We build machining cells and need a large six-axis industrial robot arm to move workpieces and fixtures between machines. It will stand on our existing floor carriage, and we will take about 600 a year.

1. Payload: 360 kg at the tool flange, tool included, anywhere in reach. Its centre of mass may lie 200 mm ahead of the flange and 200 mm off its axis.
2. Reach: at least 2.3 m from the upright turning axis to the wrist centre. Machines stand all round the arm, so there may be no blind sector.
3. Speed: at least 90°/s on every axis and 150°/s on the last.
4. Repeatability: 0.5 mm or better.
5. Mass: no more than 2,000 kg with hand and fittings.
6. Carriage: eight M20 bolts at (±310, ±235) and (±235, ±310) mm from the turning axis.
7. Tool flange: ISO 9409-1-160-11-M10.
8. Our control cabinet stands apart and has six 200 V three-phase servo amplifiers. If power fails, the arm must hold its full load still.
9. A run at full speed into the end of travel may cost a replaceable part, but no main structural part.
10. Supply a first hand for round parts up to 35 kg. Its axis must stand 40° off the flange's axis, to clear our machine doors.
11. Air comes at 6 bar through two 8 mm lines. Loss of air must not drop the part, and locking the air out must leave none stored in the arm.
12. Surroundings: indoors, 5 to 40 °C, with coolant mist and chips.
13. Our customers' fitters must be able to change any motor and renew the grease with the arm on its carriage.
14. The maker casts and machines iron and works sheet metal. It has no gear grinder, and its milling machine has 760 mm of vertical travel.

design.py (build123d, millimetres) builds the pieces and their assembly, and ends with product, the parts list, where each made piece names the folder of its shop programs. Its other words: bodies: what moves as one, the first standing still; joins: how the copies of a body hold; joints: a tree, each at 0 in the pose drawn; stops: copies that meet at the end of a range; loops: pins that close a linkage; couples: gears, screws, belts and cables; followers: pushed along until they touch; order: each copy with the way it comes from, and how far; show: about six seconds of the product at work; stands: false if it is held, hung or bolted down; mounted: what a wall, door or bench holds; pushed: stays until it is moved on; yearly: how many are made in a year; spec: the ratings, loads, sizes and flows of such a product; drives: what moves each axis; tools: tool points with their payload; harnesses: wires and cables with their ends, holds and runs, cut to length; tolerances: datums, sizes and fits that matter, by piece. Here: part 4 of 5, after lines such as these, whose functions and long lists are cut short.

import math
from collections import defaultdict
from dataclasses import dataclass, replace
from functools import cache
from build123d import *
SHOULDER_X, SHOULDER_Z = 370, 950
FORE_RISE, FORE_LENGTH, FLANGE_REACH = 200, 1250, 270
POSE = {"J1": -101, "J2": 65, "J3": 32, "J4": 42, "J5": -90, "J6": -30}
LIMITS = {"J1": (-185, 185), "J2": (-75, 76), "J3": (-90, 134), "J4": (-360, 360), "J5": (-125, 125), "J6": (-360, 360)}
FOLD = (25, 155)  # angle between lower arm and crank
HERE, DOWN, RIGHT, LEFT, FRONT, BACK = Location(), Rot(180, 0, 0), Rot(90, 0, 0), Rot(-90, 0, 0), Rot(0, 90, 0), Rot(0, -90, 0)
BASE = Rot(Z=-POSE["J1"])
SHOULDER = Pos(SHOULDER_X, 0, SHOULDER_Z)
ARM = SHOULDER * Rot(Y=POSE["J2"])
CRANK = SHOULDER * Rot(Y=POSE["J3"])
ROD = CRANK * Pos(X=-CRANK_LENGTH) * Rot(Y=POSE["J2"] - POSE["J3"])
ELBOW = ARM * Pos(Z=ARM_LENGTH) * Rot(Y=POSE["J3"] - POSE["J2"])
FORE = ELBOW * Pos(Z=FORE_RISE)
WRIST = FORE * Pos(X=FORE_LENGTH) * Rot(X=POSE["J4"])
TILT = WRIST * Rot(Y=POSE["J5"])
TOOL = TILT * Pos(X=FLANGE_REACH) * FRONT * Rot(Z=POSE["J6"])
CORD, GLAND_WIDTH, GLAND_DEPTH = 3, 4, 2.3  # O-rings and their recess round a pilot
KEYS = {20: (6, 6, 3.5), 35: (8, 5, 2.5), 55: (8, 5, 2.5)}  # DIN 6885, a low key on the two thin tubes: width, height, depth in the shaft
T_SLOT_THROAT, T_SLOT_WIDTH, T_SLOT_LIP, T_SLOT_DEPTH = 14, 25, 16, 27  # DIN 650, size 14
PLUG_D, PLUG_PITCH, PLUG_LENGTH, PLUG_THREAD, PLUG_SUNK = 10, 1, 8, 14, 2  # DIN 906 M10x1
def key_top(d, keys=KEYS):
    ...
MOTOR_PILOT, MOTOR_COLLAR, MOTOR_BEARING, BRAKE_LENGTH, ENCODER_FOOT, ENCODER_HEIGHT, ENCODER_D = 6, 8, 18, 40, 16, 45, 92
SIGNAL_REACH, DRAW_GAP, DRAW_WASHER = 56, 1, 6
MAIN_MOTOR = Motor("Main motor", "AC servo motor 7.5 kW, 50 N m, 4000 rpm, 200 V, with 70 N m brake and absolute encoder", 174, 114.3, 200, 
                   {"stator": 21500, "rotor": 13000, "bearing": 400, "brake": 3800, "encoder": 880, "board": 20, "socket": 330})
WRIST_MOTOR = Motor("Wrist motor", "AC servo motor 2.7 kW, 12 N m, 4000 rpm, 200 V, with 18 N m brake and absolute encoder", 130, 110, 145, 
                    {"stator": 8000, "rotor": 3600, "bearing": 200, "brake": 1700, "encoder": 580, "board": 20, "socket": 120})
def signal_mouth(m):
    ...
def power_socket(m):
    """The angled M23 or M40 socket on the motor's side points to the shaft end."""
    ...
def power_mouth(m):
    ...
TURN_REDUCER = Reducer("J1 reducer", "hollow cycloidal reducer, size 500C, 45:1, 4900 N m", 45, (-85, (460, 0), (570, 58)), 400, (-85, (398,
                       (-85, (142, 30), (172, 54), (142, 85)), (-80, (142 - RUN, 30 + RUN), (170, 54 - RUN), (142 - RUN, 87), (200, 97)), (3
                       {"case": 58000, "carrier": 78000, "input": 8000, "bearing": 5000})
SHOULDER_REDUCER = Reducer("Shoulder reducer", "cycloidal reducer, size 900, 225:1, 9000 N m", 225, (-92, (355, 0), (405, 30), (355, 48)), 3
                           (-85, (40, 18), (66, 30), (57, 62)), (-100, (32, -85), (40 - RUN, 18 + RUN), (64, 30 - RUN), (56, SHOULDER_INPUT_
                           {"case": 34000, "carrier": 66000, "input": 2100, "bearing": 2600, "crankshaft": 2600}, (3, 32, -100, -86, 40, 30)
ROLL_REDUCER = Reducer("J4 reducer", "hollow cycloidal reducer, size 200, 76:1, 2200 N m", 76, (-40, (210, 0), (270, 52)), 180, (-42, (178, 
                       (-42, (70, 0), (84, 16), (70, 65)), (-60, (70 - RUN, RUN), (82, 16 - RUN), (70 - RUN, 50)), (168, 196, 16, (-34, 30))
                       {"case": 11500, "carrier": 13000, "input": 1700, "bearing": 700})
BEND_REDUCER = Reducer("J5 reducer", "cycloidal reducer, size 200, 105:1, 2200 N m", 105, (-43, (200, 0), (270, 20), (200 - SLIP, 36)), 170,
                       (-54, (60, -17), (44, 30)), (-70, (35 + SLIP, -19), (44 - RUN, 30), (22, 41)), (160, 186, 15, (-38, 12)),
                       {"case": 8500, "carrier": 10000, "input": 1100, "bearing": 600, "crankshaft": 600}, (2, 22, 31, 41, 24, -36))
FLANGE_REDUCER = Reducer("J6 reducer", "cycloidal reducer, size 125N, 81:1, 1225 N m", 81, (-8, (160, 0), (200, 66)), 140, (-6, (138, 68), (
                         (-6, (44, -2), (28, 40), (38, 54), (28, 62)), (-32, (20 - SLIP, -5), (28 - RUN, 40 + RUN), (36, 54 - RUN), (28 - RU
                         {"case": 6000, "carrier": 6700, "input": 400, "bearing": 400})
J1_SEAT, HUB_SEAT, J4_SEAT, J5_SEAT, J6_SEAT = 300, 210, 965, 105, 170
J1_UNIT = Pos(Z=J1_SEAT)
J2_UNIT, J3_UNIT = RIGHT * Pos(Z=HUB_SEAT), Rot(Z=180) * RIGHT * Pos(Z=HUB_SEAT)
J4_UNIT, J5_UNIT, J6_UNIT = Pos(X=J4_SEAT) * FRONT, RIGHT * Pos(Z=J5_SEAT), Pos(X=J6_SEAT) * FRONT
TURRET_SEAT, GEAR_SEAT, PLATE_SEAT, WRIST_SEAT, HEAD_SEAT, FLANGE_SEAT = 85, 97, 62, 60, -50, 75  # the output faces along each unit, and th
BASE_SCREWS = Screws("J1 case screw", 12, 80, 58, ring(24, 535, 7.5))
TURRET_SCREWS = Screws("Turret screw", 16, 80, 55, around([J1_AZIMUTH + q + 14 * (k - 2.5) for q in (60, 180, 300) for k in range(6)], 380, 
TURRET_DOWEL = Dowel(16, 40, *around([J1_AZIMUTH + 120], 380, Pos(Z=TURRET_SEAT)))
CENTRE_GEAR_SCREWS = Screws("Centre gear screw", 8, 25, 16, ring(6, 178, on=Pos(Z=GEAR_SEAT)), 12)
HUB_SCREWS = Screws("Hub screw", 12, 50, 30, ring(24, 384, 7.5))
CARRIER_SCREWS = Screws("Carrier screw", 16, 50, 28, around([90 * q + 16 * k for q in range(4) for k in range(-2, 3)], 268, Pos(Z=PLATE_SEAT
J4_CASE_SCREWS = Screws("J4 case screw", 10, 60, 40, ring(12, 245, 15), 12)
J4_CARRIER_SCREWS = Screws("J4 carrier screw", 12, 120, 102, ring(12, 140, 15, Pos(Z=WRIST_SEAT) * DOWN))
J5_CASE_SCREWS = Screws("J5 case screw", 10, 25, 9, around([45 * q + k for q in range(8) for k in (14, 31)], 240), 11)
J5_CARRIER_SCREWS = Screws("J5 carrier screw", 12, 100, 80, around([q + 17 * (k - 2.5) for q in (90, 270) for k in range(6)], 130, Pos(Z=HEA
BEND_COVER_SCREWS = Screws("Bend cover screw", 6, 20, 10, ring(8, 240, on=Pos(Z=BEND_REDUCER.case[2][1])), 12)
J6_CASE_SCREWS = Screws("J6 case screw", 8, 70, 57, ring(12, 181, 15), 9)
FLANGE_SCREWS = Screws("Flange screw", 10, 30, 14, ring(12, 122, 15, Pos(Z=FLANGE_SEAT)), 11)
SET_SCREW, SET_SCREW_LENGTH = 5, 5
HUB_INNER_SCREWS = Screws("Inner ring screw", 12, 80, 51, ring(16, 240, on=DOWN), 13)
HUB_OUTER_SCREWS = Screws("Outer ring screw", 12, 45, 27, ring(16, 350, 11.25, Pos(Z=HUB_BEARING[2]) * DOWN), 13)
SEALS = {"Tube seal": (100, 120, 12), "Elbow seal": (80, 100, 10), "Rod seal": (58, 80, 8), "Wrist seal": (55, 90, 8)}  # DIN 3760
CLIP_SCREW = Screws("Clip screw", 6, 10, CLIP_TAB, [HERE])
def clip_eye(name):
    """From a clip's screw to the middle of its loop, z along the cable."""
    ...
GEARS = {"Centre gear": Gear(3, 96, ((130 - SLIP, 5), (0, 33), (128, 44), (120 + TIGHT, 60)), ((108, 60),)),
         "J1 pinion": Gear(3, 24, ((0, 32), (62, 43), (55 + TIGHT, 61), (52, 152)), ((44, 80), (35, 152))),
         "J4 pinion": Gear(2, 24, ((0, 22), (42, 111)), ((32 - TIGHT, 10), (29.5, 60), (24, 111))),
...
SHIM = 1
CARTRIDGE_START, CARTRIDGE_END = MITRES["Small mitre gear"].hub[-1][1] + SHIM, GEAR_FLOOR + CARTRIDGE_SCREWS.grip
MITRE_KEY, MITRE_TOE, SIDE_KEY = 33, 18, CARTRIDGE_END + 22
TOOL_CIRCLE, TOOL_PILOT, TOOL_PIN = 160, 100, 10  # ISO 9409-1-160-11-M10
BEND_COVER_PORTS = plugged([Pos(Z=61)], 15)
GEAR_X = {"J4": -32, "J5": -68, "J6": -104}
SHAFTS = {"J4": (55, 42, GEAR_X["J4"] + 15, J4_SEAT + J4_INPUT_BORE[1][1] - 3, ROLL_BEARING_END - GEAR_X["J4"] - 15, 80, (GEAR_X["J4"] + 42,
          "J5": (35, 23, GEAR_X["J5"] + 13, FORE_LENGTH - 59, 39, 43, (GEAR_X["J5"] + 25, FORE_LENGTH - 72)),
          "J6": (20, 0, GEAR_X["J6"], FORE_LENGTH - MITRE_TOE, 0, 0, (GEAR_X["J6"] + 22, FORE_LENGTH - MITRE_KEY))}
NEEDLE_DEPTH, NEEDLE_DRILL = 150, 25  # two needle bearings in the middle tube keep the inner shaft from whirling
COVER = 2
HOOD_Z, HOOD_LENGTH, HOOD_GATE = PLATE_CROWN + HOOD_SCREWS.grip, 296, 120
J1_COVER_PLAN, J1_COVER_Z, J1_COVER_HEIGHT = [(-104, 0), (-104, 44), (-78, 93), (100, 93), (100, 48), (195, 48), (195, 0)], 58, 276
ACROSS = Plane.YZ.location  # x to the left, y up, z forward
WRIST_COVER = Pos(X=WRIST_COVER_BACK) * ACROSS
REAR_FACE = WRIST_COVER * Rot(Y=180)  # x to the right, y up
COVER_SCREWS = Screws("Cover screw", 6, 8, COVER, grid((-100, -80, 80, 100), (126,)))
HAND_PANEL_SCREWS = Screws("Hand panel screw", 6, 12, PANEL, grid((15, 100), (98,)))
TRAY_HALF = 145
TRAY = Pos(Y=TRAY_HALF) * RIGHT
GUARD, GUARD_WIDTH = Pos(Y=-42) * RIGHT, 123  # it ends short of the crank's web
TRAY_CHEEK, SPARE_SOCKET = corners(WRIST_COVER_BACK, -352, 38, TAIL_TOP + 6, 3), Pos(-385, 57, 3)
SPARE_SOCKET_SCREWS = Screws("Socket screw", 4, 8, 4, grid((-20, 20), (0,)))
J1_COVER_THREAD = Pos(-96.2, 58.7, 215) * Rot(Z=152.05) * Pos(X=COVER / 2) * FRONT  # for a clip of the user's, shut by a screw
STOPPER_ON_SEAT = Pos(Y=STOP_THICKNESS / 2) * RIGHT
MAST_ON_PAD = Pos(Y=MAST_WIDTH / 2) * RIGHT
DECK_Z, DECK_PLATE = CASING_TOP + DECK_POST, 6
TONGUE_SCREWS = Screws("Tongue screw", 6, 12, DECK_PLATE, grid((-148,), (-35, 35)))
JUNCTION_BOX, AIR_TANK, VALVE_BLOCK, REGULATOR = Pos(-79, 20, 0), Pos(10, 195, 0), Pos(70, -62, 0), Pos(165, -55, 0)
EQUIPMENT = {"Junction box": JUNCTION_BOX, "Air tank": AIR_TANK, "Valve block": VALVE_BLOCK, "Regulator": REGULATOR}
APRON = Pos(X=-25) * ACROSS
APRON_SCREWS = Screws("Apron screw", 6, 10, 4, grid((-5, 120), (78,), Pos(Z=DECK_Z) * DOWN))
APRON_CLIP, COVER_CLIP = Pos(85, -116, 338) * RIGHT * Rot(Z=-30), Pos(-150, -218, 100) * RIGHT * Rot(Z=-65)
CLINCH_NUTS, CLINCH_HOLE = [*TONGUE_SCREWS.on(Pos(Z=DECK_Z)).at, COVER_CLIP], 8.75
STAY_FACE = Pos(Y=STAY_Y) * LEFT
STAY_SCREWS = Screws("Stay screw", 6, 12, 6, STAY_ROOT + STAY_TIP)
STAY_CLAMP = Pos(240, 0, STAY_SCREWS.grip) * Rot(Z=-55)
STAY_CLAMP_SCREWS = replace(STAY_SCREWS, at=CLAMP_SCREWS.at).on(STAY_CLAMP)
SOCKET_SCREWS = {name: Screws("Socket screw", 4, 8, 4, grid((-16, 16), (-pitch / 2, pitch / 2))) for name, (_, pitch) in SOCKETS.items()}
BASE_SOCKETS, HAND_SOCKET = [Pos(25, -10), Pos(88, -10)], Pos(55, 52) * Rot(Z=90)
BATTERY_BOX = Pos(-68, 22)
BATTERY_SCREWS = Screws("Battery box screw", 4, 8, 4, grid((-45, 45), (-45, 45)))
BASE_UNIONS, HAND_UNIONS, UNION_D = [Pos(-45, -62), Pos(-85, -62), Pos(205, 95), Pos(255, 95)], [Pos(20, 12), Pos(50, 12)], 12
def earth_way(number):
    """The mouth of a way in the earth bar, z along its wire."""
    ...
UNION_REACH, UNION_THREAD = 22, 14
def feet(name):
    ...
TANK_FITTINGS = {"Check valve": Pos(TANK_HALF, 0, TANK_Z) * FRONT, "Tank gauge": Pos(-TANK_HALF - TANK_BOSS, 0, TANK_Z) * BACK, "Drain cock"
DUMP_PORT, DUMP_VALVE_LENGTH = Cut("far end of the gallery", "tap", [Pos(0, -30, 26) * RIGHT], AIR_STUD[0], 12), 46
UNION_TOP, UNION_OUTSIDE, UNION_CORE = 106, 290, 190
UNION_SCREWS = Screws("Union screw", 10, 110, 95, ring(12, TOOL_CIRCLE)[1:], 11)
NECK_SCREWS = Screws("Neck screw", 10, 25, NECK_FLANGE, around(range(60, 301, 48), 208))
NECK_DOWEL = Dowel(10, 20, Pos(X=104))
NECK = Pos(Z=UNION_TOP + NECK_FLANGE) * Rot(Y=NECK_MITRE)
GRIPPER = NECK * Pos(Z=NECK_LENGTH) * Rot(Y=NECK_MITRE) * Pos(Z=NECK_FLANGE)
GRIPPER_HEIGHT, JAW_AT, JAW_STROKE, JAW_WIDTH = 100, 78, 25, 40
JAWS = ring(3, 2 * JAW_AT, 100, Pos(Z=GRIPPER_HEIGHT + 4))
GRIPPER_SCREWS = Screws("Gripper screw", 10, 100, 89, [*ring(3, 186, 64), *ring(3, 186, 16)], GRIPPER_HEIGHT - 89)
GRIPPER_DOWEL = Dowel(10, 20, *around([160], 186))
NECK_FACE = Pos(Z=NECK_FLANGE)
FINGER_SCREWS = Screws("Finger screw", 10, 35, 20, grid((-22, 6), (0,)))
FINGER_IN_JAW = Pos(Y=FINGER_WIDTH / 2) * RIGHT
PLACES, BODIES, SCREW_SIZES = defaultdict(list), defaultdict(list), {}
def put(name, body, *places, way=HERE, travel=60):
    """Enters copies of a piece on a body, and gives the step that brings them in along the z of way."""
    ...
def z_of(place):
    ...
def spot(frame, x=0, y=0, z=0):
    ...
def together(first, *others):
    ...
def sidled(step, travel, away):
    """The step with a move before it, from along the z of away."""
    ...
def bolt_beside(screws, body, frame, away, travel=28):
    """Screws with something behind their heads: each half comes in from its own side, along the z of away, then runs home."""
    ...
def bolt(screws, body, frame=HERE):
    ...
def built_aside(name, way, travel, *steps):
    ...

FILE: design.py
def bearing(number, inner_body, outer_body, place, way=HERE, travel=60):
    return together(put(f"Bearing {number} inner", inner_body, place, way=way, travel=travel), put(f"Bearing {number} outer", outer_body, place))


def o_ring(name, body, seat, way=HERE):
    return put(name, body, seat * Pos(Z=-GLAND_DEPTH / 2), way=way)


def dowel(pin, body, frame, travel=60):
    return put(pin.name, body, frame * pin.at * Pos(Z=-pin.length / 2), travel=travel)


def plugs(ports, body, frame):
    return [put("Screw plug", body, frame * place * Pos(Z=-PLUG_SUNK), travel=60) for place in ports[0].at]


def key(d, body, shaft, z):
    return put(f"Key {KEYS[d][0]}x{KEYS[d][1]}", body, shaft * Pos(d / 2, 0, z) * FRONT, travel=8)


def set_screw(gear, body, place):
    return put("Set screw", body, place * Pos(key_top(gear.bore) + SET_SCREW_LENGTH, 0, gear.lock) * FRONT, travel=12)


CRANKSHAFTS = defaultdict(list)


def reducer(unit, case, carrier, shaft, travel=200):
    """case, carrier and shaft: (body, place)."""
    joint, cranks = shaft[0].split()[0], []
    for k, place in enumerate(unit.crankshafts):
        cranks.append(put(f"{unit.name} crankshaft", f"{joint} crankshaft {k + 1}", carrier[1] * place))
        CRANKSHAFTS[joint].append((f"{joint} crankshaft {k + 1}", carrier[0], carrier[1] * place, cranks[-1]["put"][0]))
    return together(put(f"{unit.name} case", *case, travel=travel), put(f"{unit.name} carrier", *carrier), put(f"{unit.name} input", *shaft),
                    put(f"{unit.name} bearing", case[0], *(case[1] * Pos(Z=z) for z in unit.race[3])), *cranks)


MOTOR_PLUGS = {}
# The nested shafts pass through the joints before their own, and turn with those too. Each rotor or shaft has one hinge, whose angle is
# the sum of these shares; here each share is a hinge in series, borne by a motor's bearing or by the shim behind a mitre gear
SHARES = {"J5 rotor": ["J5 rotor roll share"], "J6 rotor": ["J6 rotor roll share", "J6 rotor bend share"], "J6 shaft": ["J6 shaft bend share"]}


def motor(m, joint, body, seat, rotor):
    socket = put(f"{m.name} socket", body, seat * power_socket(m))
    encoder = put(f"{m.name} encoder", body, seat)
    MOTOR_PLUGS[joint] = socket["put"][0], encoder["put"][0]
    return together(put(f"{m.name} stator", body, seat, travel=120), put(f"{m.name} rotor", f"{joint} rotor", rotor), put(f"{m.name} brake", body, seat),
                    put(f"{m.name} board", body, seat),
                    *(put(f"{m.name} bearing", on, seat * Pos(Z=z)) for z, on in zip(m.bearing_starts, [*SHARES.get(f"{joint} rotor", ()), body, body])), encoder, socket)


def geared_motor(m, joint, body, seat, wheel, wheel_at):
    """A motor with its pinion, turned into mesh."""
    pinion = GEARS[f"{joint} pinion"]
    rotor = meshed(wheel_at, GEARS[wheel].teeth, seat, pinion.teeth)
    place = rotor * Pos(Z=-MOTOR_COLLAR - pinion.length)
    steps = [put(f"{joint} pinion", f"{joint} rotor", place, way=DOWN, travel=80),
             put(f"{m.name} washer", f"{joint} rotor", rotor * m.end_screw.at[0] * Pos(Z=DRAW_GAP), travel=90), {**bolt(m.end_screw, f"{joint} rotor", rotor), "travel": 110}]
    if joint == "J1":
        steps[:1] = built_aside("J1 pinion and bearing", seat * DOWN, 80, steps[0], bearing("6011", "J1 rotor", body, seat * Pos(Z=PINION_BEARING_Z), travel=120))
    if joint == "J4":
        steps.append(bearing("6201", body, "J4 rotor", place, DOWN))
    return [o_ring(f"{m.name} O-ring", body, seat), *built_aside(f"{joint} motor", seat, 200, motor(m, joint, body, seat, rotor), *steps)]


def t_nut(angle, place):
    """It goes in at the slot's end, and round to its place."""
    return {**put("T-nut", "turret", DOG * place * Pos(Z=-T_SLOT_LIP), travel=40), "turn": {"at": [0, 0, 0], "axis": z_of(DOG), "angle": round(DOG_SLOT_END - angle, 1)}}


def turret_steps():
    centre_gear = J1_UNIT * Pos(Z=GEAR_SEAT - GEARS["Centre gear"].face[0])
    lid, stopper = BASE * BOX_LID, BASE * STOPPER
    return [{"put": put("Base", "base", BASE)["put"]}, *plugs(BASE_PORTS, "base", BASE), put("Cable tube", "base", BASE, travel=130), put("Tube liner", "base", BASE, travel=320), o_ring("J1 O-ring", "base", J1_UNIT),
            put("Harness mast", "base", BASE * BASE_TIE * Pos(Y=20) * RIGHT, way=LEFT, travel=20), bolt(MAST_SCREWS, "base", BASE * BASE_TIE),
            put("Earth bar", "base", BASE * EARTH_BAR, travel=100), put("Earth lock washer", "base", *(at * Pos(Z=EARTH_SQUARE) for at in EARTH_SCREW.on(BASE).at), travel=100),
            {**bolt(EARTH_SCREW, "base", BASE), "travel": 110},
            reducer(TURN_REDUCER, ("base", BASE * J1_UNIT), ("turret", J1_UNIT), ("J1 input", J1_UNIT), 280), bolt(BASE_SCREWS, "base", BASE * J1_UNIT), dowel(TURRET_DOWEL, "turret", J1_UNIT),
            put("Centre gear", "J1 input", centre_gear, travel=100), bolt(CENTRE_GEAR_SCREWS, "J1 input", J1_UNIT), bearing("6824", "J1 input", "turret", Pos(Z=CENTRE_BEARING_Z)),
            put("Stop pin", "base", *(stopper * pin * Pos(Z=20 - STOP_PIN_LENGTH) for pin in SWING_PINS)),
            put("Stopper pivot", "base", stopper), put("Swing stopper", "stopper", stopper * Rot(Z=STOPPER_POSE), travel=110),
            put("Pivot washer", "base", *PIVOT_SCREW.on(stopper).at), bolt(PIVOT_SCREW, "base", stopper),
            put("Stopper bridge", "base", lid * BRIDGE_ON_LID, way=LEFT, travel=100), bolt(BRIDGE_SCREWS, "base", lid),
            *built_aside("turret", HERE, 200, put("Turret", "turret", HERE), put("Tube seal", "turret", Pos(Z=TUBE_SEAL_Z + SEALS["Tube seal"][2]) * DOWN, travel=100),
                         *map(t_nut, DOG_ANGLES, DOG_SCREWS.at), put("J1 stop dog", "turret", DOG), bolt(DOG_SCREWS, "turret", DOG)),
            bolt(TURRET_SCREWS, "turret", J1_UNIT), put("Grease nipple", "turret", TURRET_NIPPLE),
            put("Turret mast", "turret", *(mast * MAST_ON_PAD for mast in MASTS), way=LEFT), bolt(TURRET_MAST_SCREWS.on(*MASTS), "turret"),
            put("Shoulder stopper", "turret", *(seat * STOPPER_ON_SEAT for seat in STOP_SEATS), way=LEFT), bolt(STOP_SCREWS.on(*STOP_SEATS), "turret"),
            *(put("Shoulder buffer", "turret", *(seat * buffer for seat in STOP_SEATS), travel=20) for buffer in STOP_BUFFERS),
            *geared_motor(MAIN_MOTOR, "J1", "turret", J1_MOTOR, "Centre gear", centre_gear), bolt(MAIN_MOTOR.screws((45, 135, 225, 315)), "turret", J1_MOTOR)]

def shoulder_steps():
    steps = built_aside("arm and crank", HERE, 700, put("Lower arm", "lower arm", ARM),
                        *built_aside("crank", LEFT, 300, put("Crank", "crank", CRANK),
                                     together(put("Hub roller ring", "crank", CRANK * HUB_BEARING_SEAT, way=DOWN), put("Hub inner ring", "lower arm", ARM * HUB_BEARING_SEAT)),
                                     bolt(HUB_OUTER_SCREWS, "crank", CRANK * HUB_BEARING_SEAT)),
                        bolt(HUB_INNER_SCREWS, "lower arm", ARM * HUB_BEARING_SEAT),
                        *plugs(ARM_PORTS, "lower arm", ARM), *plugs(ELBOW_PORTS, "lower arm", ARM), *plugs(CRANK_PORTS, "crank", CRANK))
    for joint, body, hub, face in zip(("J2", "J3"), ("lower arm", "crank"), (ARM * J2_UNIT, CRANK * J3_UNIT), CHEEK_FACES):
        unit, seat = face * UNIT_IN_PLATE, face * PLATE_MOTOR
        steps += [o_ring("Hub O-ring", body, hub), reducer(SHOULDER_REDUCER, (body, hub), ("turret", unit), (f"{joint} rotor", unit * Rot(Z=-90))), bolt(HUB_SCREWS, body, hub),
                  put("Cheek plate", "turret", face, travel=80),
                  bolt(CARRIER_SCREWS, "turret", unit), bolt(CHEEK_SCREWS, "turret", face), *(dowel(pin, "turret", face, 70) for pin in CHEEK_DOWELS), put("Grease nipple", "turret", face * PLATE_NIPPLE),
                  put("Warning plate", "turret", face * PLATE_WARNING),
                  o_ring("Main motor O-ring", "turret", seat), motor(MAIN_MOTOR, joint, "turret", seat, seat), bolt(MAIN_MOTOR.screws((45, 135, 225, 315)), "turret", seat)]
    return steps


def linkage_steps():
    pin = ELBOW * RIGHT
    steps = [put("Elbow casing", "forearm", ELBOW, way=Rot(Y=POSE["J2"] - POSE["J3"]), travel=500), put("Elbow pin", "forearm", pin, travel=450),
             put("Elbow spacer", "forearm", pin * DOWN, travel=90)]
    for side, eye in zip((pin, pin * DOWN), ELBOW_EYES):
        end = side * Pos(Z=ELBOW_PIN_END)
        steps += [put("Elbow seal", "lower arm", side * Pos(Z=ELBOW_SEAL_Y), travel=80),
                  bearing("32014", "forearm", "lower arm", side * Pos(Z=ELBOW_BEARING_Y)), put("Elbow end plate", "forearm", end), bolt(ELBOW_END_SCREWS, "forearm", end),
                  put("Elbow cap", "lower arm", ARM * eye), bolt(ELBOW_CAP_SCREWS, "lower arm", ARM * eye)]
    pivots = [(ROD * pivot, body) for pivot, body in zip(ROD_PIVOTS, ("crank", "forearm"))]
    eyes = [step for pivot, body in pivots for step in (
        put("Rod circlip", "rod", pivot * Pos(Z=ROD_SHOULDER[0])), bearing("32010", body, "rod", pivot * Pos(Z=ROD_SHOULDER[0]) * DOWN),
        put("Rod seal", "rod", pivot * Pos(Z=1 - ROD_EYE), way=DOWN))]
    steps += built_aside("rod", ROD * BACK, 200, put("Link rod", "rod", ROD), *eyes, *plugs(ROD_PORTS, "rod", ROD))
    for pivot, body in pivots:
        end, lid = pivot * Pos(Z=ROD_PIN_END), pivot * Pos(Z=ROD_EYE)
        steps += [put("Rod pin", body, pivot, way=DOWN, travel=125), put("Rod shims", body, pivot * Pos(Z=ROD_SHOULDER[0])), bearing("32010", body, "rod", pivot * Pos(Z=ROD_SHOULDER[1])),
                  put("Rod end plate", body, end), bolt(ROD_END_SCREWS, body, end), put("Rod cap", "rod", lid), bolt(ROD_CAP_SCREWS, "rod", lid),
                  put("Rod pin plug", body, pivot * ROD_PIN_ENDS[0], travel=25)]
    return [*steps, put("Pinion pin", "forearm", ELBOW * PINION_PIN.at * Pos(Z=-PINION_PIN.length / 2), travel=150),
            put("Fold stop", "lower arm", *(ARM * stop for stop in FOLD_STOPS), travel=40), put("Fold buffer", "lower arm", *(ARM * stop * FOLD_STOP_TOP for stop in FOLD_STOPS), travel=20),
            put("Grease nipple", "forearm", ELBOW * CASING_NIPPLE), *plugs(CASING_PORTS, "forearm", ELBOW),
            put("Warning plate", "forearm", *(ELBOW * at for at in CASING_WARNINGS))]


SHAFT_LINE = FORE * Rot(X=POSE["J4"]) * FRONT
MITRE_PINIONS = WRIST * FRONT * DOWN
SMALL_MITRE, SIDE_GEAR = MITRES["Small mitre gear"], GEARS["Side gear"]
BEND_WHEEL = meshed(MITRE_PINIONS, MITRES["Bend mitre pinion"].teeth, WRIST * RIGHT, MITRES["Bend mitre wheel"].teeth)
PIVOT_SHAFT = meshed(MITRE_PINIONS, SMALL_MITRE.teeth, TILT * CARTRIDGES[0], SMALL_MITRE.teeth)
FRONT_SHAFT = meshed(PIVOT_SHAFT, SIDE_GEAR.teeth, TILT * CARTRIDGES[1], SIDE_GEAR.teeth)
FLANGE_MITRE = meshed(FRONT_SHAFT, SMALL_MITRE.teeth, TILT * Pos(X=SIDE_CENTRES) * FRONT, SMALL_MITRE.teeth)


def rear_gear(joint):
    place, body = SHAFT_LINE * Pos(Z=GEAR_X[joint]), f"{joint} shaft"
    return [key(SHAFTS[joint][0], body, SHAFT_LINE, SHAFTS[joint][6][0]), put(f"{joint} gear", body, place, way=DOWN), set_screw(GEARS[f"{joint} gear"], body, place)]


def keyed_shaft(joint):
    return put(f"{joint} shaft", f"{joint} shaft", SHAFT_LINE), key(SHAFTS[joint][0], f"{joint} shaft", SHAFT_LINE, SHAFTS[joint][6][1])


def shim(body, place):
    return put("Shim", SHARES.get(body, [body])[0], place * Pos(Z=CARTRIDGE_START - SHIM), way=DOWN)


def mitre(name, body, place):
    return put(name, body, place, way=DOWN), set_screw(MITRES[name], body, place)


def forearm_steps():
    roll, output = FORE * J4_UNIT, SHAFT_LINE * Pos(Z=J4_SEAT)
    (outer, outer_key), (middle, middle_key), (inner, inner_key) = map(keyed_shaft, SHAFTS)
    mouths = SHAFT_LINE * Pos(Z=SHAFTS["J5"][2]) * DOWN, SHAFT_LINE * Pos(Z=SHAFTS["J5"][3])
    return [put("Forearm", "forearm", FORE), o_ring("J4 O-ring", "forearm", roll), put("Grease nipple", "forearm", FORE * FOREARM_NIPPLE), *plugs(FOREARM_PORTS, "forearm", FORE),
            *built_aside("outer tube", SHAFT_LINE * DOWN, 950, outer, bearing("6011 C4", "J4 shaft", "forearm", SHAFT_LINE * Pos(Z=ROLL_BEARING_X), DOWN, 90)),
            put("Forearm circlip", "forearm", FORE * Pos(X=ROLL_BEARING_X) * BACK, travel=80),
            put("Wrist seal", "forearm", FORE * Pos(X=BULKHEAD - SEALS["Wrist seal"][2]) * FRONT, travel=100), outer_key,
            *built_aside("roll joint", roll, 100, reducer(ROLL_REDUCER, ("forearm", roll), ("wrist", output), ("J4 shaft", output)),
                         put("Wrist body", "wrist", WRIST, way=FRONT), bolt(J4_CARRIER_SCREWS, "wrist", output)),
            bolt(J4_CASE_SCREWS, "forearm", roll),
            *plugs(WRIST_BODY_PORTS, "wrist", WRIST), *rear_gear("J4"),
            *built_aside("middle tube", SHAFT_LINE, 1400, middle, *(put("Needle bearing", "J5 shaft", mouth * Pos(Z=-NEEDLE_DEPTH), travel=NEEDLE_DEPTH + 10) for mouth in mouths),
                         bearing("6007", "J5 shaft", "wrist", MITRE_PINIONS * Pos(Z=-TUBE_BEARING_X), DOWN), middle_key, *mitre("Bend mitre pinion", "J5 shaft", MITRE_PINIONS),
                         bearing("6004", "J6 shaft", "J5 shaft", MITRE_PINIONS * Pos(Z=CARTRIDGE_START), DOWN)),
            bearing("6007", "J5 shaft", "J4 shaft", SHAFT_LINE * Pos(Z=GEAR_X["J4"]), DOWN), *rear_gear("J5"),
            *built_aside("inner shaft", SHAFT_LINE, 1450, inner, shim("J6 shaft", MITRE_PINIONS), inner_key, *mitre("Small mitre gear", "J6 shaft", MITRE_PINIONS)),
            bearing("6004", "J6 shaft", "J5 shaft", SHAFT_LINE * Pos(Z=GEAR_X["J5"]), DOWN), *rear_gear("J6"), put("Sealing cap", "wrist", WRIST * FRONT * Pos(Z=HEAD_FRONT - 8))]


def cartridge(body, seat, shaft):
    gear = shaft * Pos(Z=CARTRIDGE_END)
    return [*built_aside(body, seat, 150, put("Bearing cartridge", "tilting housing", seat), bearing("6004", body, "tilting housing", seat * Pos(Z=CARTRIDGE_START), DOWN),
                         bearing("6004", body, "tilting housing", seat * Pos(Z=CARTRIDGE_END - 12)), put("Side shaft", body, shaft, travel=110),
                         shim(body, shaft), key(20, body, shaft, MITRE_KEY), key(20, body, shaft, SIDE_KEY), *mitre("Small mitre gear", body, shaft)),
            bolt(CARTRIDGE_SCREWS, "tilting housing", seat), put("Side gear", body, gear), set_screw(SIDE_GEAR, body, gear)]


def wrist_steps():
    housing, bend, fixed, seat = "tilting housing", TILT * J5_UNIT, WRIST * J5_UNIT, TILT * J6_UNIT
    output = seat * Rot(Z=POSE["J6"])
    return [bearing("6011", housing, "wrist", WRIST * LEFT * Pos(Z=PIVOT_BEARING_Y)), put("Wrist seal", "wrist", WRIST * LEFT * Pos(Z=HEAD_LEFT - 0.5) * DOWN, way=DOWN),
            *built_aside("plugged housing", TILT * FRONT, 260, put("Tilting housing", housing, TILT), *plugs(TILT_PORTS, housing, TILT), *plugs(SIDE_PORTS, housing, TILT),
                         put("Grease nipple", housing, TILT * SIDE_NIPPLE)), o_ring("J5 O-ring", housing, bend),
            *built_aside("bend reducer", bend, 120, reducer(BEND_REDUCER, (housing, bend), ("wrist", fixed), ("J5 input", BEND_WHEEL * Pos(Z=J5_SEAT))),
                         put("Bend mitre wheel", "J5 input", BEND_WHEEL, way=DOWN)),
            bolt(J5_CARRIER_SCREWS, "wrist", fixed), bolt(J5_CASE_SCREWS, housing, bend), o_ring("J5 O-ring", housing, bend * Pos(Z=BEND_REDUCER.case[2][1]) * DOWN, DOWN),
            put("Bend cover", housing, bend), bolt(BEND_COVER_SCREWS, housing, bend), *plugs(BEND_COVER_PORTS, housing, bend),
            *cartridge("pivot shaft", TILT * CARTRIDGES[0], PIVOT_SHAFT), *cartridge("front shaft", TILT * CARTRIDGES[1], FRONT_SHAFT),
            put("Gear cover gasket", housing, TILT * LEG_FACE), put("Gear cover", housing, TILT * LEG_FACE * Pos(Z=GASKET)), bolt(GEAR_COVER_SCREWS, housing, TILT * LEG_FACE),
            o_ring("J6 O-ring", housing, seat),
            *built_aside("flange reducer", seat, 100, reducer(FLANGE_REDUCER, (housing, seat), ("flange", output), ("J6 input", FLANGE_MITRE * Pos(Z=J6_SEAT - SIDE_CENTRES))),
                         *mitre("Small mitre gear", "J6 input", FLANGE_MITRE)),
            bolt(J6_CASE_SCREWS, housing, seat), put("Tool flange", "flange", output), bolt(FLANGE_SCREWS, "flange", output)]


def washer_steps():
    seats = [place * Pos(Z=FOREARM_FLANGE) for place in FOREARM_SCREWS.at]
    return [sidled(put("Forearm washer", "forearm", *(FORE * seat for seat in seats if seat.position.Z * way > 0)), 100, side) for way, side in ((1, FORE), (-1, FORE * DOWN))]


def wrist_motor_steps():
    return [*(step for joint, seat in WRIST_MOTORS.items() for step in geared_motor(WRIST_MOTOR, joint, "forearm", ELBOW * seat, f"{joint} gear", SHAFT_LINE)),
            bolt(WRIST_MOTOR_SCREWS, "forearm", ELBOW)]


def tray_steps():
    cheek = ELBOW * Pos(Y=-TRAY_HALF) * RIGHT
    return [*built_aside("tray", ELBOW * BACK, 300, put("Cover tray", "forearm", ELBOW * TRAY), put("Tray cheek", "forearm", cheek),
                         put("Spare socket", "forearm", cheek * SPARE_SOCKET), bolt(SPARE_SOCKET_SCREWS, "forearm", cheek * SPARE_SOCKET)),
            sidled(bolt(TRAY_SCREWS, "forearm", ELBOW), 140, ELBOW * RIGHT)]


BASE_PANEL, HAND_PANEL = BASE * BOX_FACE, ELBOW * REAR_FACE


def unions(places, body, panel):
    return put("Air union", body, *(panel * at * Pos(Z=PANEL) for at in places)), put("Union nut", body, *(panel * at * DOWN for at in places), travel=20)


def panel_steps():
    sockets, battery, hand_socket = [BASE_PANEL * at * Pos(Z=PANEL) for at in BASE_SOCKETS], BASE_PANEL * BATTERY_BOX * Pos(Z=PANEL), HAND_PANEL * HAND_SOCKET * Pos(Z=PANEL)
    return [*built_aside("hand panel", HAND_PANEL, 60, put("Hand panel", "forearm", HAND_PANEL), put("Panel socket", "forearm", hand_socket),
                         bolt(SOCKET_SCREWS["Panel socket"], "forearm", hand_socket), *unions(HAND_UNIONS, "forearm", HAND_PANEL)),
            bolt(HAND_PANEL_SCREWS, "forearm", HAND_PANEL),
            *built_aside("connector panel", BASE_PANEL, 100, put("Connector panel", "base", BASE_PANEL), put("Base socket", "base", *sockets), bolt(SOCKET_SCREWS["Base socket"].on(*sockets), "base"),
                         put("Battery box", "base", battery, travel=70), bolt(BATTERY_SCREWS, "base", battery), *unions(BASE_UNIONS, "base", BASE_PANEL)),
            bolt(PANEL_SCREWS, "base", BASE_PANEL)]


def clipped(name, body, *places):
    return put(name, body, *places, travel=40), bolt(CLIP_SCREW.on(*places), body)


def clip_steps():
    return [*(sidled(step, travel, Rot(Y=-45)) for side, travel, mast, clip in zip(("Right", "Left"), (120, 60), MASTS, MAST_CLIPS) for step in clipped(f"{side} trunk clip", "turret", mast * clip)),
            *(step for low, face, high in zip(CHEEK_CLIPS, CHEEK_FACES, PLATE_CLIPS) for step in clipped("Small cable clip", "turret", low, face * high)),
            *clipped("Large cable clip", "lower arm", *(ARM * clip for clip in ARM_CLIPS)),
            *(sidled(step, 125, ELBOW * Rot(Y=-95)) for step in clipped("Large cable clip", "forearm", ELBOW * TAIL_CLIP)),
            put("Guard post", "lower arm", *GUARD_SCREWS.on(ARM).at),
            *built_aside("guard", ARM * BACK, 60, put("Cable guard", "lower arm", ARM * GUARD), put("Guard skirt", "lower arm", ARM * GUARD * Pos(Z=GUARD_WIDTH))), bolt(GUARD_SCREWS, "lower arm", ARM)]


DECK_TOP = ELBOW * Pos(Z=DECK_Z + DECK_PLATE)


def cover_steps():
    wall = J1_MOTOR * Pos(Z=J1_COVER_Z)
    walls = wall, wall * Pos(Z=J1_COVER_HEIGHT) * DOWN
    steps = [*built_aside("J1 cover", HERE, 300, put("J1 cover wall", "turret", walls[0]), put("J1 cover wall", "turret", walls[1], way=LEFT),
                          *(put("Clinch nut", "turret", at * J1_COVER_THREAD * Pos(Z=-COVER) * DOWN, travel=10) for at in walls),
                          put("J1 cover lid", "turret", wall * Pos(Z=J1_COVER_HEIGHT)), *(put(name, "turret", at * Pos(X=-width / 2) * ACROSS, way=FRONT) for name, (at, width) in COVER_FEET.items())),
             *(bolt(FOOT_SCREWS[name], "turret", at) for name, (at, _) in COVER_FEET.items()), *(bolt(replace(COVER_SCREWS, at=[J1_COVER_THREAD]), "turret", at) for at in walls)]
    for joint, face in zip(("J2", "J3"), CHEEK_FACES):
        steps += [*built_aside(f"{joint} hood", face, 320, put("Motor hood", "turret", face * Pos(Z=HOOD_Z)), put("Hood end", "turret", face * Pos(Z=HOOD_Z + HOOD_LENGTH)),
                               put("Hood foot", "turret", face * Pos(Z=PLATE_CROWN), way=DOWN)), bolt(HOOD_SCREWS, "turret", face * PLATE_MOTOR)]
    tongue, tank = TONGUE_SCREWS.on(ELBOW * Pos(Z=DECK_Z)), DECK_TOP * AIR_TANK
    return [*steps, *built_aside("wrist motor cover", HAND_PANEL, 320, put("Wrist motor cover", "forearm", ELBOW * WRIST_COVER), put("Wrist cover back", "forearm", HAND_PANEL),
                                 *(put("Clinch nut", "forearm", ELBOW * at * Pos(Z=-COVER) * DOWN, travel=10) for at in CLINCH_NUTS)), bolt(COVER_SCREWS, "forearm", HAND_PANEL),
            put("Deck post", "forearm", *DECK_SCREWS.on(ELBOW).at),
            *built_aside("deck", ELBOW, 120, put("Equipment deck", "forearm", ELBOW * Pos(Z=DECK_Z)), put("Deck apron", "forearm", ELBOW * APRON, way=RIGHT),
                         put("Clinch nut", "forearm", ELBOW * APRON_CLIP * Pos(Z=-APRON_SCREWS.grip) * DOWN, travel=10), bolt(APRON_SCREWS, "forearm", ELBOW)),
            bolt(DECK_SCREWS, "forearm", ELBOW), bolt(tongue, "forearm"),
            *built_aside("tank", tank, 60, put("Air tank", "forearm", tank), *(put(name, "forearm", tank * at, travel=20) for name, at in TANK_FITTINGS.items())),
            *bolt_beside(feet("Air tank"), "forearm", tank, tank * LEFT),
            *(step for name, at in EQUIPMENT.items() if name != "Air tank" for step in (put(name, "forearm", DECK_TOP * at), bolt(feet(name), "forearm", DECK_TOP * at))),
            put("Dump valve", "forearm", DECK_TOP * VALVE_BLOCK * DUMP_PORT.at[0]),
            *clipped("Hose clip", "forearm", ELBOW * COVER_CLIP, ELBOW * APRON_CLIP), put("Hand plug", "forearm", PLACES["Panel socket"][0]),
            put("Conduit clamp", "forearm", *(FORE * at for at in FOREARM_PADS[:-1])), put("Conduit trumpet", "forearm", FORE * FOREARM_PADS[-1]), bolt(CLAMP_SCREWS.on(*FOREARM_PADS), "forearm", FORE)]


UNION_STATOR = TILT * Pos(X=FLANGE_REACH) * FRONT


def hand_steps():
    foot, gripper = TOOL * Pos(Z=UNION_TOP), TOOL * GRIPPER
    jaws = [(f"jaw {k + 1}", gripper * jaw) for k, jaw in enumerate(JAWS)]
    return [put("Tool pin", "flange", TOOL * Pos(TOOL_CIRCLE / 2, 0, -11)),
            together(put("Rotary union rotor", "flange", TOOL, travel=100), put("Rotary union stator", "tilting housing", UNION_STATOR)), bolt(UNION_SCREWS, "flange", TOOL),
            put("Union stay", "tilting housing", TILT * STAY_FACE), bolt(STAY_SCREWS, "tilting housing", TILT * STAY_FACE),
            put("Conduit clamp", "tilting housing", TILT * STAY_FACE * STAY_CLAMP), bolt(STAY_CLAMP_SCREWS, "tilting housing", TILT * STAY_FACE),
            dowel(NECK_DOWEL, "flange", foot),
            *built_aside("neck", TOOL, 60, put("Neck flange", "flange", foot * NECK_FACE * DOWN), put("Neck tube", "flange", TOOL * NECK), put("Gripper flange", "flange", gripper * NECK_FACE.inverse())),
            {**bolt(NECK_SCREWS, "flange", foot), "travel": 180}, dowel(GRIPPER_DOWEL, "flange", gripper),
            together(put("Gripper body", "flange", gripper), *(put("Gripper jaw", *jaw) for jaw in jaws)), bolt(GRIPPER_SCREWS, "flange", gripper),
            *(step for body, jaw in jaws for step in (put("Gripper finger", body, jaw * FINGER_IN_JAW, way=LEFT), bolt(FINGER_SCREWS, body, jaw)))]


ORDER = [*turret_steps(), *shoulder_steps(), *linkage_steps(), o_ring("Forearm O-ring", "forearm", FORE * Pos(X=CASING_FRONT) * FRONT), dowel(FOREARM_DOWEL, "forearm", FORE),
         *built_aside("forearm and wrist", SHAFT_LINE, 260, *forearm_steps(), *wrist_steps()),
         *washer_steps(), *bolt_beside(FOREARM_SCREWS, "forearm", FORE, FORE, 100),
         *wrist_motor_steps(), *tray_steps(), *panel_steps(), *clip_steps(), *cover_steps(), *hand_steps()]

PRESSED = [("Cable tube-1", "Base-1"), ("Tube liner-1", "Cable tube-1"), ("Tube seal-1", "Turret-1"), *((f"Dowel 10x50-{k}", "Turret-1") for k in (1, 2, 3, 4)),
           ("Fold stop-1", "Lower arm-1"), ("Fold stop-2", "Lower arm-1"), ("Pinion pin-1", "Elbow casing-1"),
           ("Stop pin-1", "Base-1"), ("Stop pin-2", "Base-1"), ("Stopper pivot-1", "Base-1"), ("Dowel 16x40-1", "J1 reducer carrier-1"),
           ("Elbow pin-1", "Elbow casing-1"), ("Elbow seal-1", "Lower arm-1"), ("Elbow seal-2", "Lower arm-1"), ("Rod pin-1", "Crank-1"), ("Rod pin-2", "Elbow casing-1"),
           ("Rod seal-1", "Link rod-1"), ("Rod seal-2", "Link rod-1"), ("Needle bearing-1", "J5 shaft-1"), ("Needle bearing-2", "J5 shaft-1"),
           ("Sealing cap-1", "Wrist body-1"), ("Wrist seal-1", "Forearm-1"), ("Wrist seal-2", "Wrist body-1"), ("Bend mitre wheel-1", "J5 reducer input-1"), ("Tool pin-1", "Tool flange-1"),
           *((f"Dowel 10x20-{k}", mate) for k, mate in enumerate(("Elbow casing-1", "Rotary union rotor-1", "Gripper flange-1"), 1)),
           *((f"Clinch nut-{k}", sheet) for k, sheet in enumerate(("J1 cover wall-1", "J1 cover wall-2", *["Wrist motor cover-1"] * 3, "Deck apron-1"), 1))]
# For each copy of a bearing: its shaft and its housing.
SEATS = {"6824": [("Centre gear-1", "Turret-1")], "32014": [("Elbow pin-1", "Lower arm-1")] * 2,
         "32010": [("Rod pin-1", "Link rod-1")] * 2 + [("Rod pin-2", "Link rod-1")] * 2, "6011": [("J1 pinion-1", "Turret-1"), ("Bearing cartridge-1", "Wrist body-1")],
         "6011 C4": [("J4 shaft-1", "Forearm-1")], "6201": [("Pinion pin-1", "J4 pinion-1")], "6007": [("J5 shaft-1", "Wrist body-1"), ("J5 shaft-1", "J4 gear-1")],
         "6004": [("J6 shaft-1", "Bend mitre pinion-1"), ("J6 shaft-1", "J5 gear-1")] + [("Side shaft-1", "Bearing cartridge-1")] * 2 + [("Side shaft-2", "Bearing cartridge-2")] * 2}
SLIDING = [("6824", "outer", 1), ("6011", "outer", 1), ("6011", "inner", 2), ("6201", "inner", 1), ("6007", "inner", 2), ("6007", "outer", 1),
           *((number, "inner", k + 1) for number in ("6004", "32010", "32014") for k in range(len(SEATS[number])))]  # rings with a sliding fit
GLUED = [("Bearing 6007 outer-1", "Wrist body-1"),  # with retaining compound: no press reaches this ring behind its mitre pinion
         *((f"Warning plate-{k}", mate) for k, mate in enumerate(("Cheek plate-1", "Cheek plate-2", "Elbow casing-1", "Elbow casing-1"), 1))]
PRESSED += [(f"Bearing {number} {side}-{k + 1}", mate) for number, seats in SEATS.items() for k, seat in enumerate(seats) for side, mate in zip(("inner", "outer"), seat)
            if (number, side, k + 1) not in SLIDING]
WELDED = [("J1 cover wall-1", "J1 cover wall-2"), ("J1 cover lid-1", "J1 cover wall-1"), ("J1 cover lid-1", "J1 cover wall-2"), ("J1 cover foot-1", "J1 cover wall-1"),
          ("J1 cover stay-1", "J1 cover wall-2"), *((f"{piece}-{k}", f"Motor hood-{k}") for piece in ("Hood end", "Hood foot") for k in (1, 2)),
          ("Wrist cover back-1", "Wrist motor cover-1"), ("Guard skirt-1", "Cable guard-1"), ("Neck flange-1", "Neck tube-1"), ("Gripper flange-1", "Neck tube-1"),
          ("Tray cheek-1", "Cover tray-1")]


# ---------------------------------------------------------------- motion
def hinge(name, on, moves, frame, **more):
    if name in LIMITS:
        more["range"] = [limit - POSE[name] for limit in LIMITS[name]]
    return {"name": name, "type": "hinge", "on": on, "moves": moves, "at": spot(frame), "axis": z_of(frame), **more}


def couple(follows, drive, ratio, follower, driver, **more):
    return {"follows": follows, "drive": drive, "ratio": ratio, "between": [follower, driver], **more}


def open_stage(unit, copy, joint, shaft):
    """The input gear turns the crankshafts, which roll the discs round in the case."""
    first = -unit.planet_d / unit.planets[1]
    couples = [couple(body, joint, unit.ratio / first, crankshaft, f"{unit.name} case-{copy}", unit=True) for body, _, _, crankshaft in CRANKSHAFTS[joint]]
    return [*couples, couple(shaft, couples[0]["follows"], first, f"{unit.name} input-{copy}", couples[0]["between"][0], unit=True)]


def stage(joint):
    return GEARS["Centre gear" if joint == "J1" else f"{joint} gear"].teeth / GEARS[f"{joint} pinion"].teeth


def stacked(body, on, frame):
    bodies = [on, *SHARES.get(body, ()), body]
    return [hinge(moves, under, moves, frame) for under, moves in zip(bodies, bodies[1:])]


FOLD_AS_POSED = 90 - POSE["J3"] + POSE["J2"]

# J2 and J3 reach the ends of their ranges only together: the controller holds the fold between them within FOLD,
# which stands here as the range of the elbow and the rod
JOINTS = [
    hinge("J1", "base", "turret", J1_UNIT), hinge("J2", "turret", "lower arm", SHOULDER * LEFT), hinge("J3", "turret", "crank", SHOULDER * LEFT),
    hinge("elbow", "lower arm", "forearm", ELBOW * LEFT, range=[FOLD_AS_POSED - fold for fold in FOLD[::-1]]),
    hinge("rod", "crank", "rod", CRANK * CRANK_PIN, range=[fold - FOLD_AS_POSED for fold in FOLD]),
    hinge("J4", "forearm", "wrist", FORE * J4_UNIT), hinge("J5", "wrist", "tilting housing", WRIST * LEFT), hinge("J6", "tilting housing", "flange", TOOL),
    hinge("J1 input", "turret", "J1 input", J1_UNIT), hinge("J1 rotor", "turret", "J1 rotor", J1_MOTOR),
    *(hinge(f"{joint} rotor", "turret", f"{joint} rotor", SHOULDER * LEFT) for joint in ("J2", "J3")),
    *(hinge(body, on, body, (WRIST if joint == "J5" else SHOULDER) * LEFT, at=spot(place)) for joint, shafts in CRANKSHAFTS.items() for body, on, place, _ in shafts),
    hinge("J4 shaft", "forearm", "J4 shaft", SHAFT_LINE), hinge("J5 shaft", "wrist", "J5 shaft", WRIST * FRONT), *stacked("J6 shaft", "wrist", WRIST * FRONT),
    *(one for joint, seat in WRIST_MOTORS.items() for one in stacked(f"{joint} rotor", "forearm", ELBOW * seat * DOWN)),
    hinge("J5 input", "wrist", "J5 input", WRIST * LEFT), hinge("J6 input", "tilting housing", "J6 input", TILT * J6_UNIT),
    hinge("front shaft", "tilting housing", "front shaft", FRONT_SHAFT), hinge("pivot shaft", "tilting housing", "pivot shaft", PIVOT_SHAFT),
    hinge("stopper", "base", "stopper", BASE * STOPPER, range=[side * STOPPER_SWING - STOPPER_POSE for side in (-1, 1)]),
    *({"name": f"jaw {k + 1}", "type": "slide", "on": "flange", "moves": f"jaw {k + 1}", "at": spot(TOOL * GRIPPER * jaw), "axis": z_of(TOOL * GRIPPER * jaw * FRONT),
       "range": [-JAW_STROKE, 0]} for k, jaw in enumerate(JAWS))]
COUPLES = [
    couple("J1 input", "J1", -TURN_REDUCER.ratio, "J1 reducer input-1", "J1 reducer carrier-1", unit=True), couple("J1 rotor", "J1 input", -stage("J1"), "J1 pinion-1", "Centre gear-1"),
    *open_stage(SHOULDER_REDUCER, 1, "J2", "J2 rotor"), *open_stage(SHOULDER_REDUCER, 2, "J3", "J3 rotor"),
    couple("J4 shaft", "J4", ROLL_REDUCER.ratio, "J4 reducer input-1", "J4 reducer carrier-1", unit=True),
    *open_stage(BEND_REDUCER, 1, "J5", "J5 input"), couple("J5 shaft", "J5 input", -1, "Bend mitre pinion-1", "Bend mitre wheel-1"),
    couple("J6 input", "J6", FLANGE_REDUCER.ratio, "J6 reducer input-1", "J6 reducer carrier-1", unit=True), couple("front shaft", "J6 input", -1, "Small mitre gear-3", "Small mitre gear-4"),
    couple("pivot shaft", "front shaft", -1, "Side gear-1", "Side gear-2"), couple("J6 shaft", "pivot shaft", 1, "Small mitre gear-1", "Small mitre gear-2"),
    *(couple(f"{joint} rotor", f"{joint} shaft", -stage(joint), f"{joint} pinion-1", f"{joint} gear-1") for joint in WRIST_MOTORS),
    couple("J6 shaft bend share", "J5", 1, "Small mitre gear-1", "Small mitre gear-2"),
    *(couple(share, drive, -stage(joint), f"{joint} pinion-1", f"{joint} gear-1") for joint in ("J5", "J6") for share, drive in zip(SHARES[f"{joint} rotor"], ("J4", "J6 shaft bend share")))]
# Motor, its copy, rated and peak N m, degrees a second. J1 to J3 have their reducers' ratings, J4 to J6 the wrist's allowed loads;
# through their gearing the motors give 9000, 11250, 11250, 2500, 2520 and 1450 N m at standstill, before a fifth is lost.
# With 360 kg, weight asks about 8700 N m of J2 and 8000 of J3 at worst. The amplifier limits J3's peak to what rod and pins are sized for.
RATINGS = {"J1": (MAIN_MOTOR, 1, 4900, 12250, 110), "J2": (MAIN_MOTOR, 2, 9000, 22500, 105), "J3": (MAIN_MOTOR, 3, 9000, 17500, 100),
           "J4": (WRIST_MOTOR, 1, 1960, 4900, 110), "J5": (WRIST_MOTOR, 2, 1960, 4900, 110), "J6": (WRIST_MOTOR, 3, 1050, 2600, 180)}
CARRIED = {"J5": {"with": "J4"}, "J6": {"with": "J5"}}  # the J6 motor turns with J4 as well as with J5
DRIVES = [*({"joint": joint, "by": [f"{m.name} stator-{k}", f"{m.name} rotor-{k}"], "rated": rated, "peak": peak, "speed": speed, "brake": True, **CARRIED.get(joint, {})}
            for joint, (m, k, rated, peak, speed) in RATINGS.items()),
          # One piston and its wedge move the three jaws together
          *({"joint": f"jaw {k}", "by": ["Gripper body-1", f"Gripper jaw-{k}"], "rated": 2300, "peak": 2300, "speed": 25} for k in (1, 2, 3))]


# ---------------------------------------------------------------- wiring
# The controller stands in its own cabinet and reaches the robot at the two sockets of the base.
#   200 V three-phase, one servo amplifier channel a motor, on the power socket: J2 and J3 45 A at rated torque (115 A peak) on 16 mm2,
#     J1 31 A (80 A peak) on 10 mm2, J4 to J6 13 A (30 A peak) on 2.5 mm2.
#   Earth: each motor's wire has a terminal of its own on the bar in the base, and a 10 mm2 link goes from the bar to each of the two earth terminals of the power socket's frame.
#   90 V, 0.5 A a brake, from the amplifier's brake outputs, on the power socket; the emergency stop cuts both of these rails.
#   5 V, 0.3 A an encoder, and a twisted serial pair that also reports the winding's temperature, from the amplifier, on the signal socket.
#   6 V from the four fused cells in the base keeps the encoders' count.
#   24 V, 1 A, three valve outputs and two jaw inputs, from the robot I/O, through the signal socket and the hand socket to the junction box.
#   Air at 6 bar, two lines from the cell's lock-out valve through the base to the elbow. Line 1 is the only supply: through regulator, check valve and tank
#     to the valve block, whose two spare valves are plugged. Line 2 only holds the dump valve shut: when it is vented, block and tank blow down too.
def placed(copy):
    name, number = copy.rsplit("-", 1)
    return PLACES[name][int(number) - 1]


def end(copy, by, mouth, **more):
    return {"on": copy, "by": by, "at": spot(placed(copy) * mouth), "out": z_of(placed(copy) * mouth), **more}


def bulkhead(panel, socket, amps=40):
    return {**end(socket, "heavy-duty", Pos(Z=-8) * DOWN, amps=amps, keyed="coding pins"), "on": panel, "drawn": socket}


def along(frame, point, way):
    return {"at": spot(frame, *point), "along": z_of(frame * Plane((0, 0, 0), z_dir=way).location)}


def in_clip(copy):
    return {"by": copy, "after": copy, **along(placed(copy) * clip_eye(copy.rsplit("-", 1)[0]), (0, 0, 0), (0, 0, 1))}


def tied(copy, x, height, middle, way):
    return {"tie": copy, **along(placed(copy), (x, height, middle), way)}


def led(frame, *points):
    return [spot(frame, *point) for point in points]


def sleeved(*via):
    return {"via": list(via), "cover": "grey sleeve"}


def hose(start, finish, colour="white", d=8):
    return {"kind": f"{colour} PU hose {d}x{d - 2}", "d": d, "from": start, "to": finish}


def signal_cable(start, finish, nets, pins=None):
    colours = ("brown", "blue", "white", "black", "grey", "pink", "green", "yellow")
    return {"kind": f"{len(nets)}x0.25 screened robot cable", "d": {4: 5.2, 6: 6.1, 7: 6.5}[len(nets)], "from": start, "to": finish,
            "cores": [[net, str(pin), str(k + 1), colours[k], amps] for k, ((net, amps), pin) in enumerate(zip(nets.items(), pins or range(1, 9)))]}


def motor_wires(k, joint):
    size, amps = {"J1": ("10 mm2", 31), "J2": ("16 mm2", 45), "J3": ("16 mm2", 45)}.get(joint, ("2.5 mm2", 13))
    cores = [(f"{joint} U", size, "red", amps), (f"{joint} V", size, "white", amps), (f"{joint} W", size, "black", amps), ("PE", size, "green-yellow", 0),
             (f"{joint} brake +", "0.5 mm2", "yellow", 0.5), (f"{joint} brake -", "0.5 mm2", "blue", 0.5)]
    return [[net, f"earth.{k + 1}" if net == "PE" else f"power.{5 * k + pin - (pin > 4)}", f"{joint} power.{pin}", f"{mm2} {colour} PTFE flex 600 V", load]
            for pin, (net, mm2, colour, load) in enumerate(cores, 1)]


def encoder_cable(k, joint):
    nets = {"+5V": 0.3, "0V": 0.3, f"{joint} data +": 0.02, f"{joint} data -": 0.02, "battery +": 0.001, "battery -": 0.001}
    return signal_cable("signal", f"{joint} encoder", nets, range(6 * k + 1, 6 * k + 7))


def battery_wires(net, pole, pin, colour):
    """From the cells to a splice, and from there to each encoder's core."""
    return [[net, contact, f"{pole} splice.1", f"0.25 mm2 {colour}", 0.006] for contact in (f"battery.{pin}", *(f"signal.{6 * k + 4 + pin}" for k in range(len(RATINGS))))]


HAND_NETS = {"+24V": 1, "24V return": 1, "valve 1": 0.05, "valve 2": 0.05, "valve 3": 0.05, "jaws open": 0.01, "jaws shut": 0.01}
UNION_INSIDE, UNION_OUTLET = Pos(Z=-UNION_REACH) * DOWN, Pos(Z=UNION_REACH)
ARM_HARNESS = {
    "name": "Arm", "after": "Tray screw-4",
    "ends": {"power": bulkhead("Connector panel-1", "Base socket-1", 70), "signal": bulkhead("Connector panel-1", "Base socket-2"), "hand": bulkhead("Hand panel-1", "Panel socket-1"),
             "battery": end("Battery box-1", "JST XH 2", Pos(Z=-62) * DOWN, row=[0, 0, 1]),
             **{f"{pole} splice": {"by": "splice", **along(BASE, (-310, y, 62), (1, 0, 0.4))} for pole, y in (("plus", 14), ("minus", 24))},
             "earth": end("Earth bar-1", "ferrule", earth_way((1 + len(RATINGS)) / 2), row=z_of(BASE * LEFT), pitch=EARTH_PITCH),
             **{f"air {way} {k}": end(f"Air union-{k + first}", "fitting", UNION_INSIDE) for way, first in (("out", 0), ("in", 2)) for k in (1, 2)},
             **{f"{joint} power": end(socket, f"M{RATINGS[joint][0].socket} 6", power_mouth(RATINGS[joint][0]), keyed="length and label") for joint, (socket, _) in MOTOR_PLUGS.items()},
             **{f"{joint} encoder": end(encoder, "M12 8", signal_mouth(RATINGS[joint][0]), keyed="length and label") for joint, (_, encoder) in MOTOR_PLUGS.items()}},
    "holds": {"base": tied("Harness mast-1", -38.5, 105, 20, (0, 0, 1)), "right": in_clip("Right trunk clip-1"), "left": in_clip("Left trunk clip-1"),
              "left foot": tied("Turret mast-2", -12, 110, MAST_WIDTH / 2, (0, -0.8, 1)),
              "right root": tied("Turret mast-1", MAST_BACK, 165, MAST_WIDTH + 15, (0.6, 1, 0)), "left root": tied("Turret mast-2", MAST_BACK + 4, 135, MAST_WIDTH + 11, (-0.7, 1, 0.3)),
              "J2 cheek": in_clip("Small cable clip-1"), "J2 plate": in_clip("Small cable clip-2"), "J3 cheek": in_clip("Small cable clip-3"), "J3 plate": in_clip("Small cable clip-4"),
              "arm foot": in_clip("Large cable clip-1"), "arm top": in_clip("Large cable clip-2"), "tail": in_clip("Large cable clip-3"),
              "J1": along(J1_MOTOR, (122, -10, 35), (0, 0.3, 1)), "J2": along(HERE, (332, -358, 800), (0.7, -0.6, 0.4)), "J3": along(HERE, (332, 358, 800), (0.7, 0.6, 0.4)),
              "J4": along(ELBOW, (-240, -190, 205), (0.2, 0, 1)), "J5": along(ELBOW, (-330, 135, 68), (0, 1, 0)), "J6": along(ELBOW, (-335, -125, 55), (-0.1, -1, 0.1))},
    "runs": [sleeved("power", 275, "base"), sleeved("signal", 290, "base"), ["earth", 190, "base"], ["battery", 240, "base"], ["plus splice", 105, "base"], ["minus splice", 110, "base"],
             ["air in 1", 255, "base"], ["air in 2", 270, "base"],
             sleeved("base", 822, *led(BASE, (-60, 0, 100)), [8, -12, 220], [12, -18, 440], [45, -50, 560], "right root", 315, [20, -125, 720], [25, -95, 800], "right"),
             sleeved("base", 860, *led(BASE, (-50, 0, 90)), [-12, 16, 220], [-12, 16, 440], [-15, 50, 500], [-22, 130, 525], "left root", 275, [-70, 210, 680], [-65, 190, 775], "left"),
             sleeved("left", 305, [65, 170, 750], [55, 180, 630], "left foot", 445, [-80, 165, 500], [-160, 125, 500], [-215, 80, 530], *led(J1_MOTOR, (125, -45, 0)), "J1"),
             sleeved("J1", 69, "J1 power"), ["J1", 285, *led(J1_MOTOR, (155, 0, 150), (150, 0, 240)), "J1 encoder"],
             sleeved("right", 480, [165, -95, 750], [150, -150, 670], [95, -200, 618], [88, -255, 610], [115, -297, 635], "J2 cheek", 140, "J2 plate", 150, "J2"),
             sleeved("left", 450, [85, 160, 760], [105, 165, 660], [90, 210, 615], [88, 255, 610], [115, 297, 635], "J3 cheek", 140, "J3 plate", 150, "J3"),
             *(run for joint, side in (("J2", -1), ("J3", 1)) for run in (sleeved(joint, 87, f"{joint} power"), [joint, 305, [345, side * 450, 790], [SHOULDER_X, side * 550, 780], f"{joint} encoder"])),
             sleeved("right", 985, [220, -74, 725], [275, -78, 790], [222, -80, 930], [250, -80, 1045], [350, -74, 1108], "arm foot", 183, "arm top", 700,
                     *led(ARM, (-80, -50, 700), (-55, -10, 840), (-70, -20, 950)), "tail"),
             ["tail", 240, "hand"], ["tail", 235, "air out 1"], ["tail", 230, "air out 2"],
             sleeved("tail", 415, *led(ELBOW, (-290, -85, 30), (-322, -135, 30), (-285, -190, 70)), "J4"),
             sleeved("J4", 170, "J4 power"), ["J4", 235, *led(ELBOW, (-300, -185, 285)), "J4 encoder"],
             sleeved("tail", 320, *led(ELBOW, (-290, -45, 38), (-330, 30, 58)), "J5"), sleeved("tail", 195, *led(ELBOW, (-290, -70, 40)), "J6"),
             *(run for joint, side in (("J5", 1), ("J6", -1)) for run in (sleeved(joint, 250, *led(ELBOW, (-300, side * 175, 80), (-210, side * 170, 115)), f"{joint} power"),
                                                                         [joint, 185, *led(ELBOW, (-360, side * 208, 110)), f"{joint} encoder"]))],
    "wires": [*(wire for k, joint in enumerate(RATINGS) for wire in motor_wires(k, joint)),
              *battery_wires("battery +", "plus", 1, "red"), *battery_wires("battery -", "minus", 2, "black")],
    "cables": [*(encoder_cable(k, joint) for k, joint in enumerate(RATINGS)), signal_cable("signal", "hand", HAND_NETS, range(37, 44)),
               *(hose(f"air in {k}", f"air out {k}") for k in (1, 2))]}
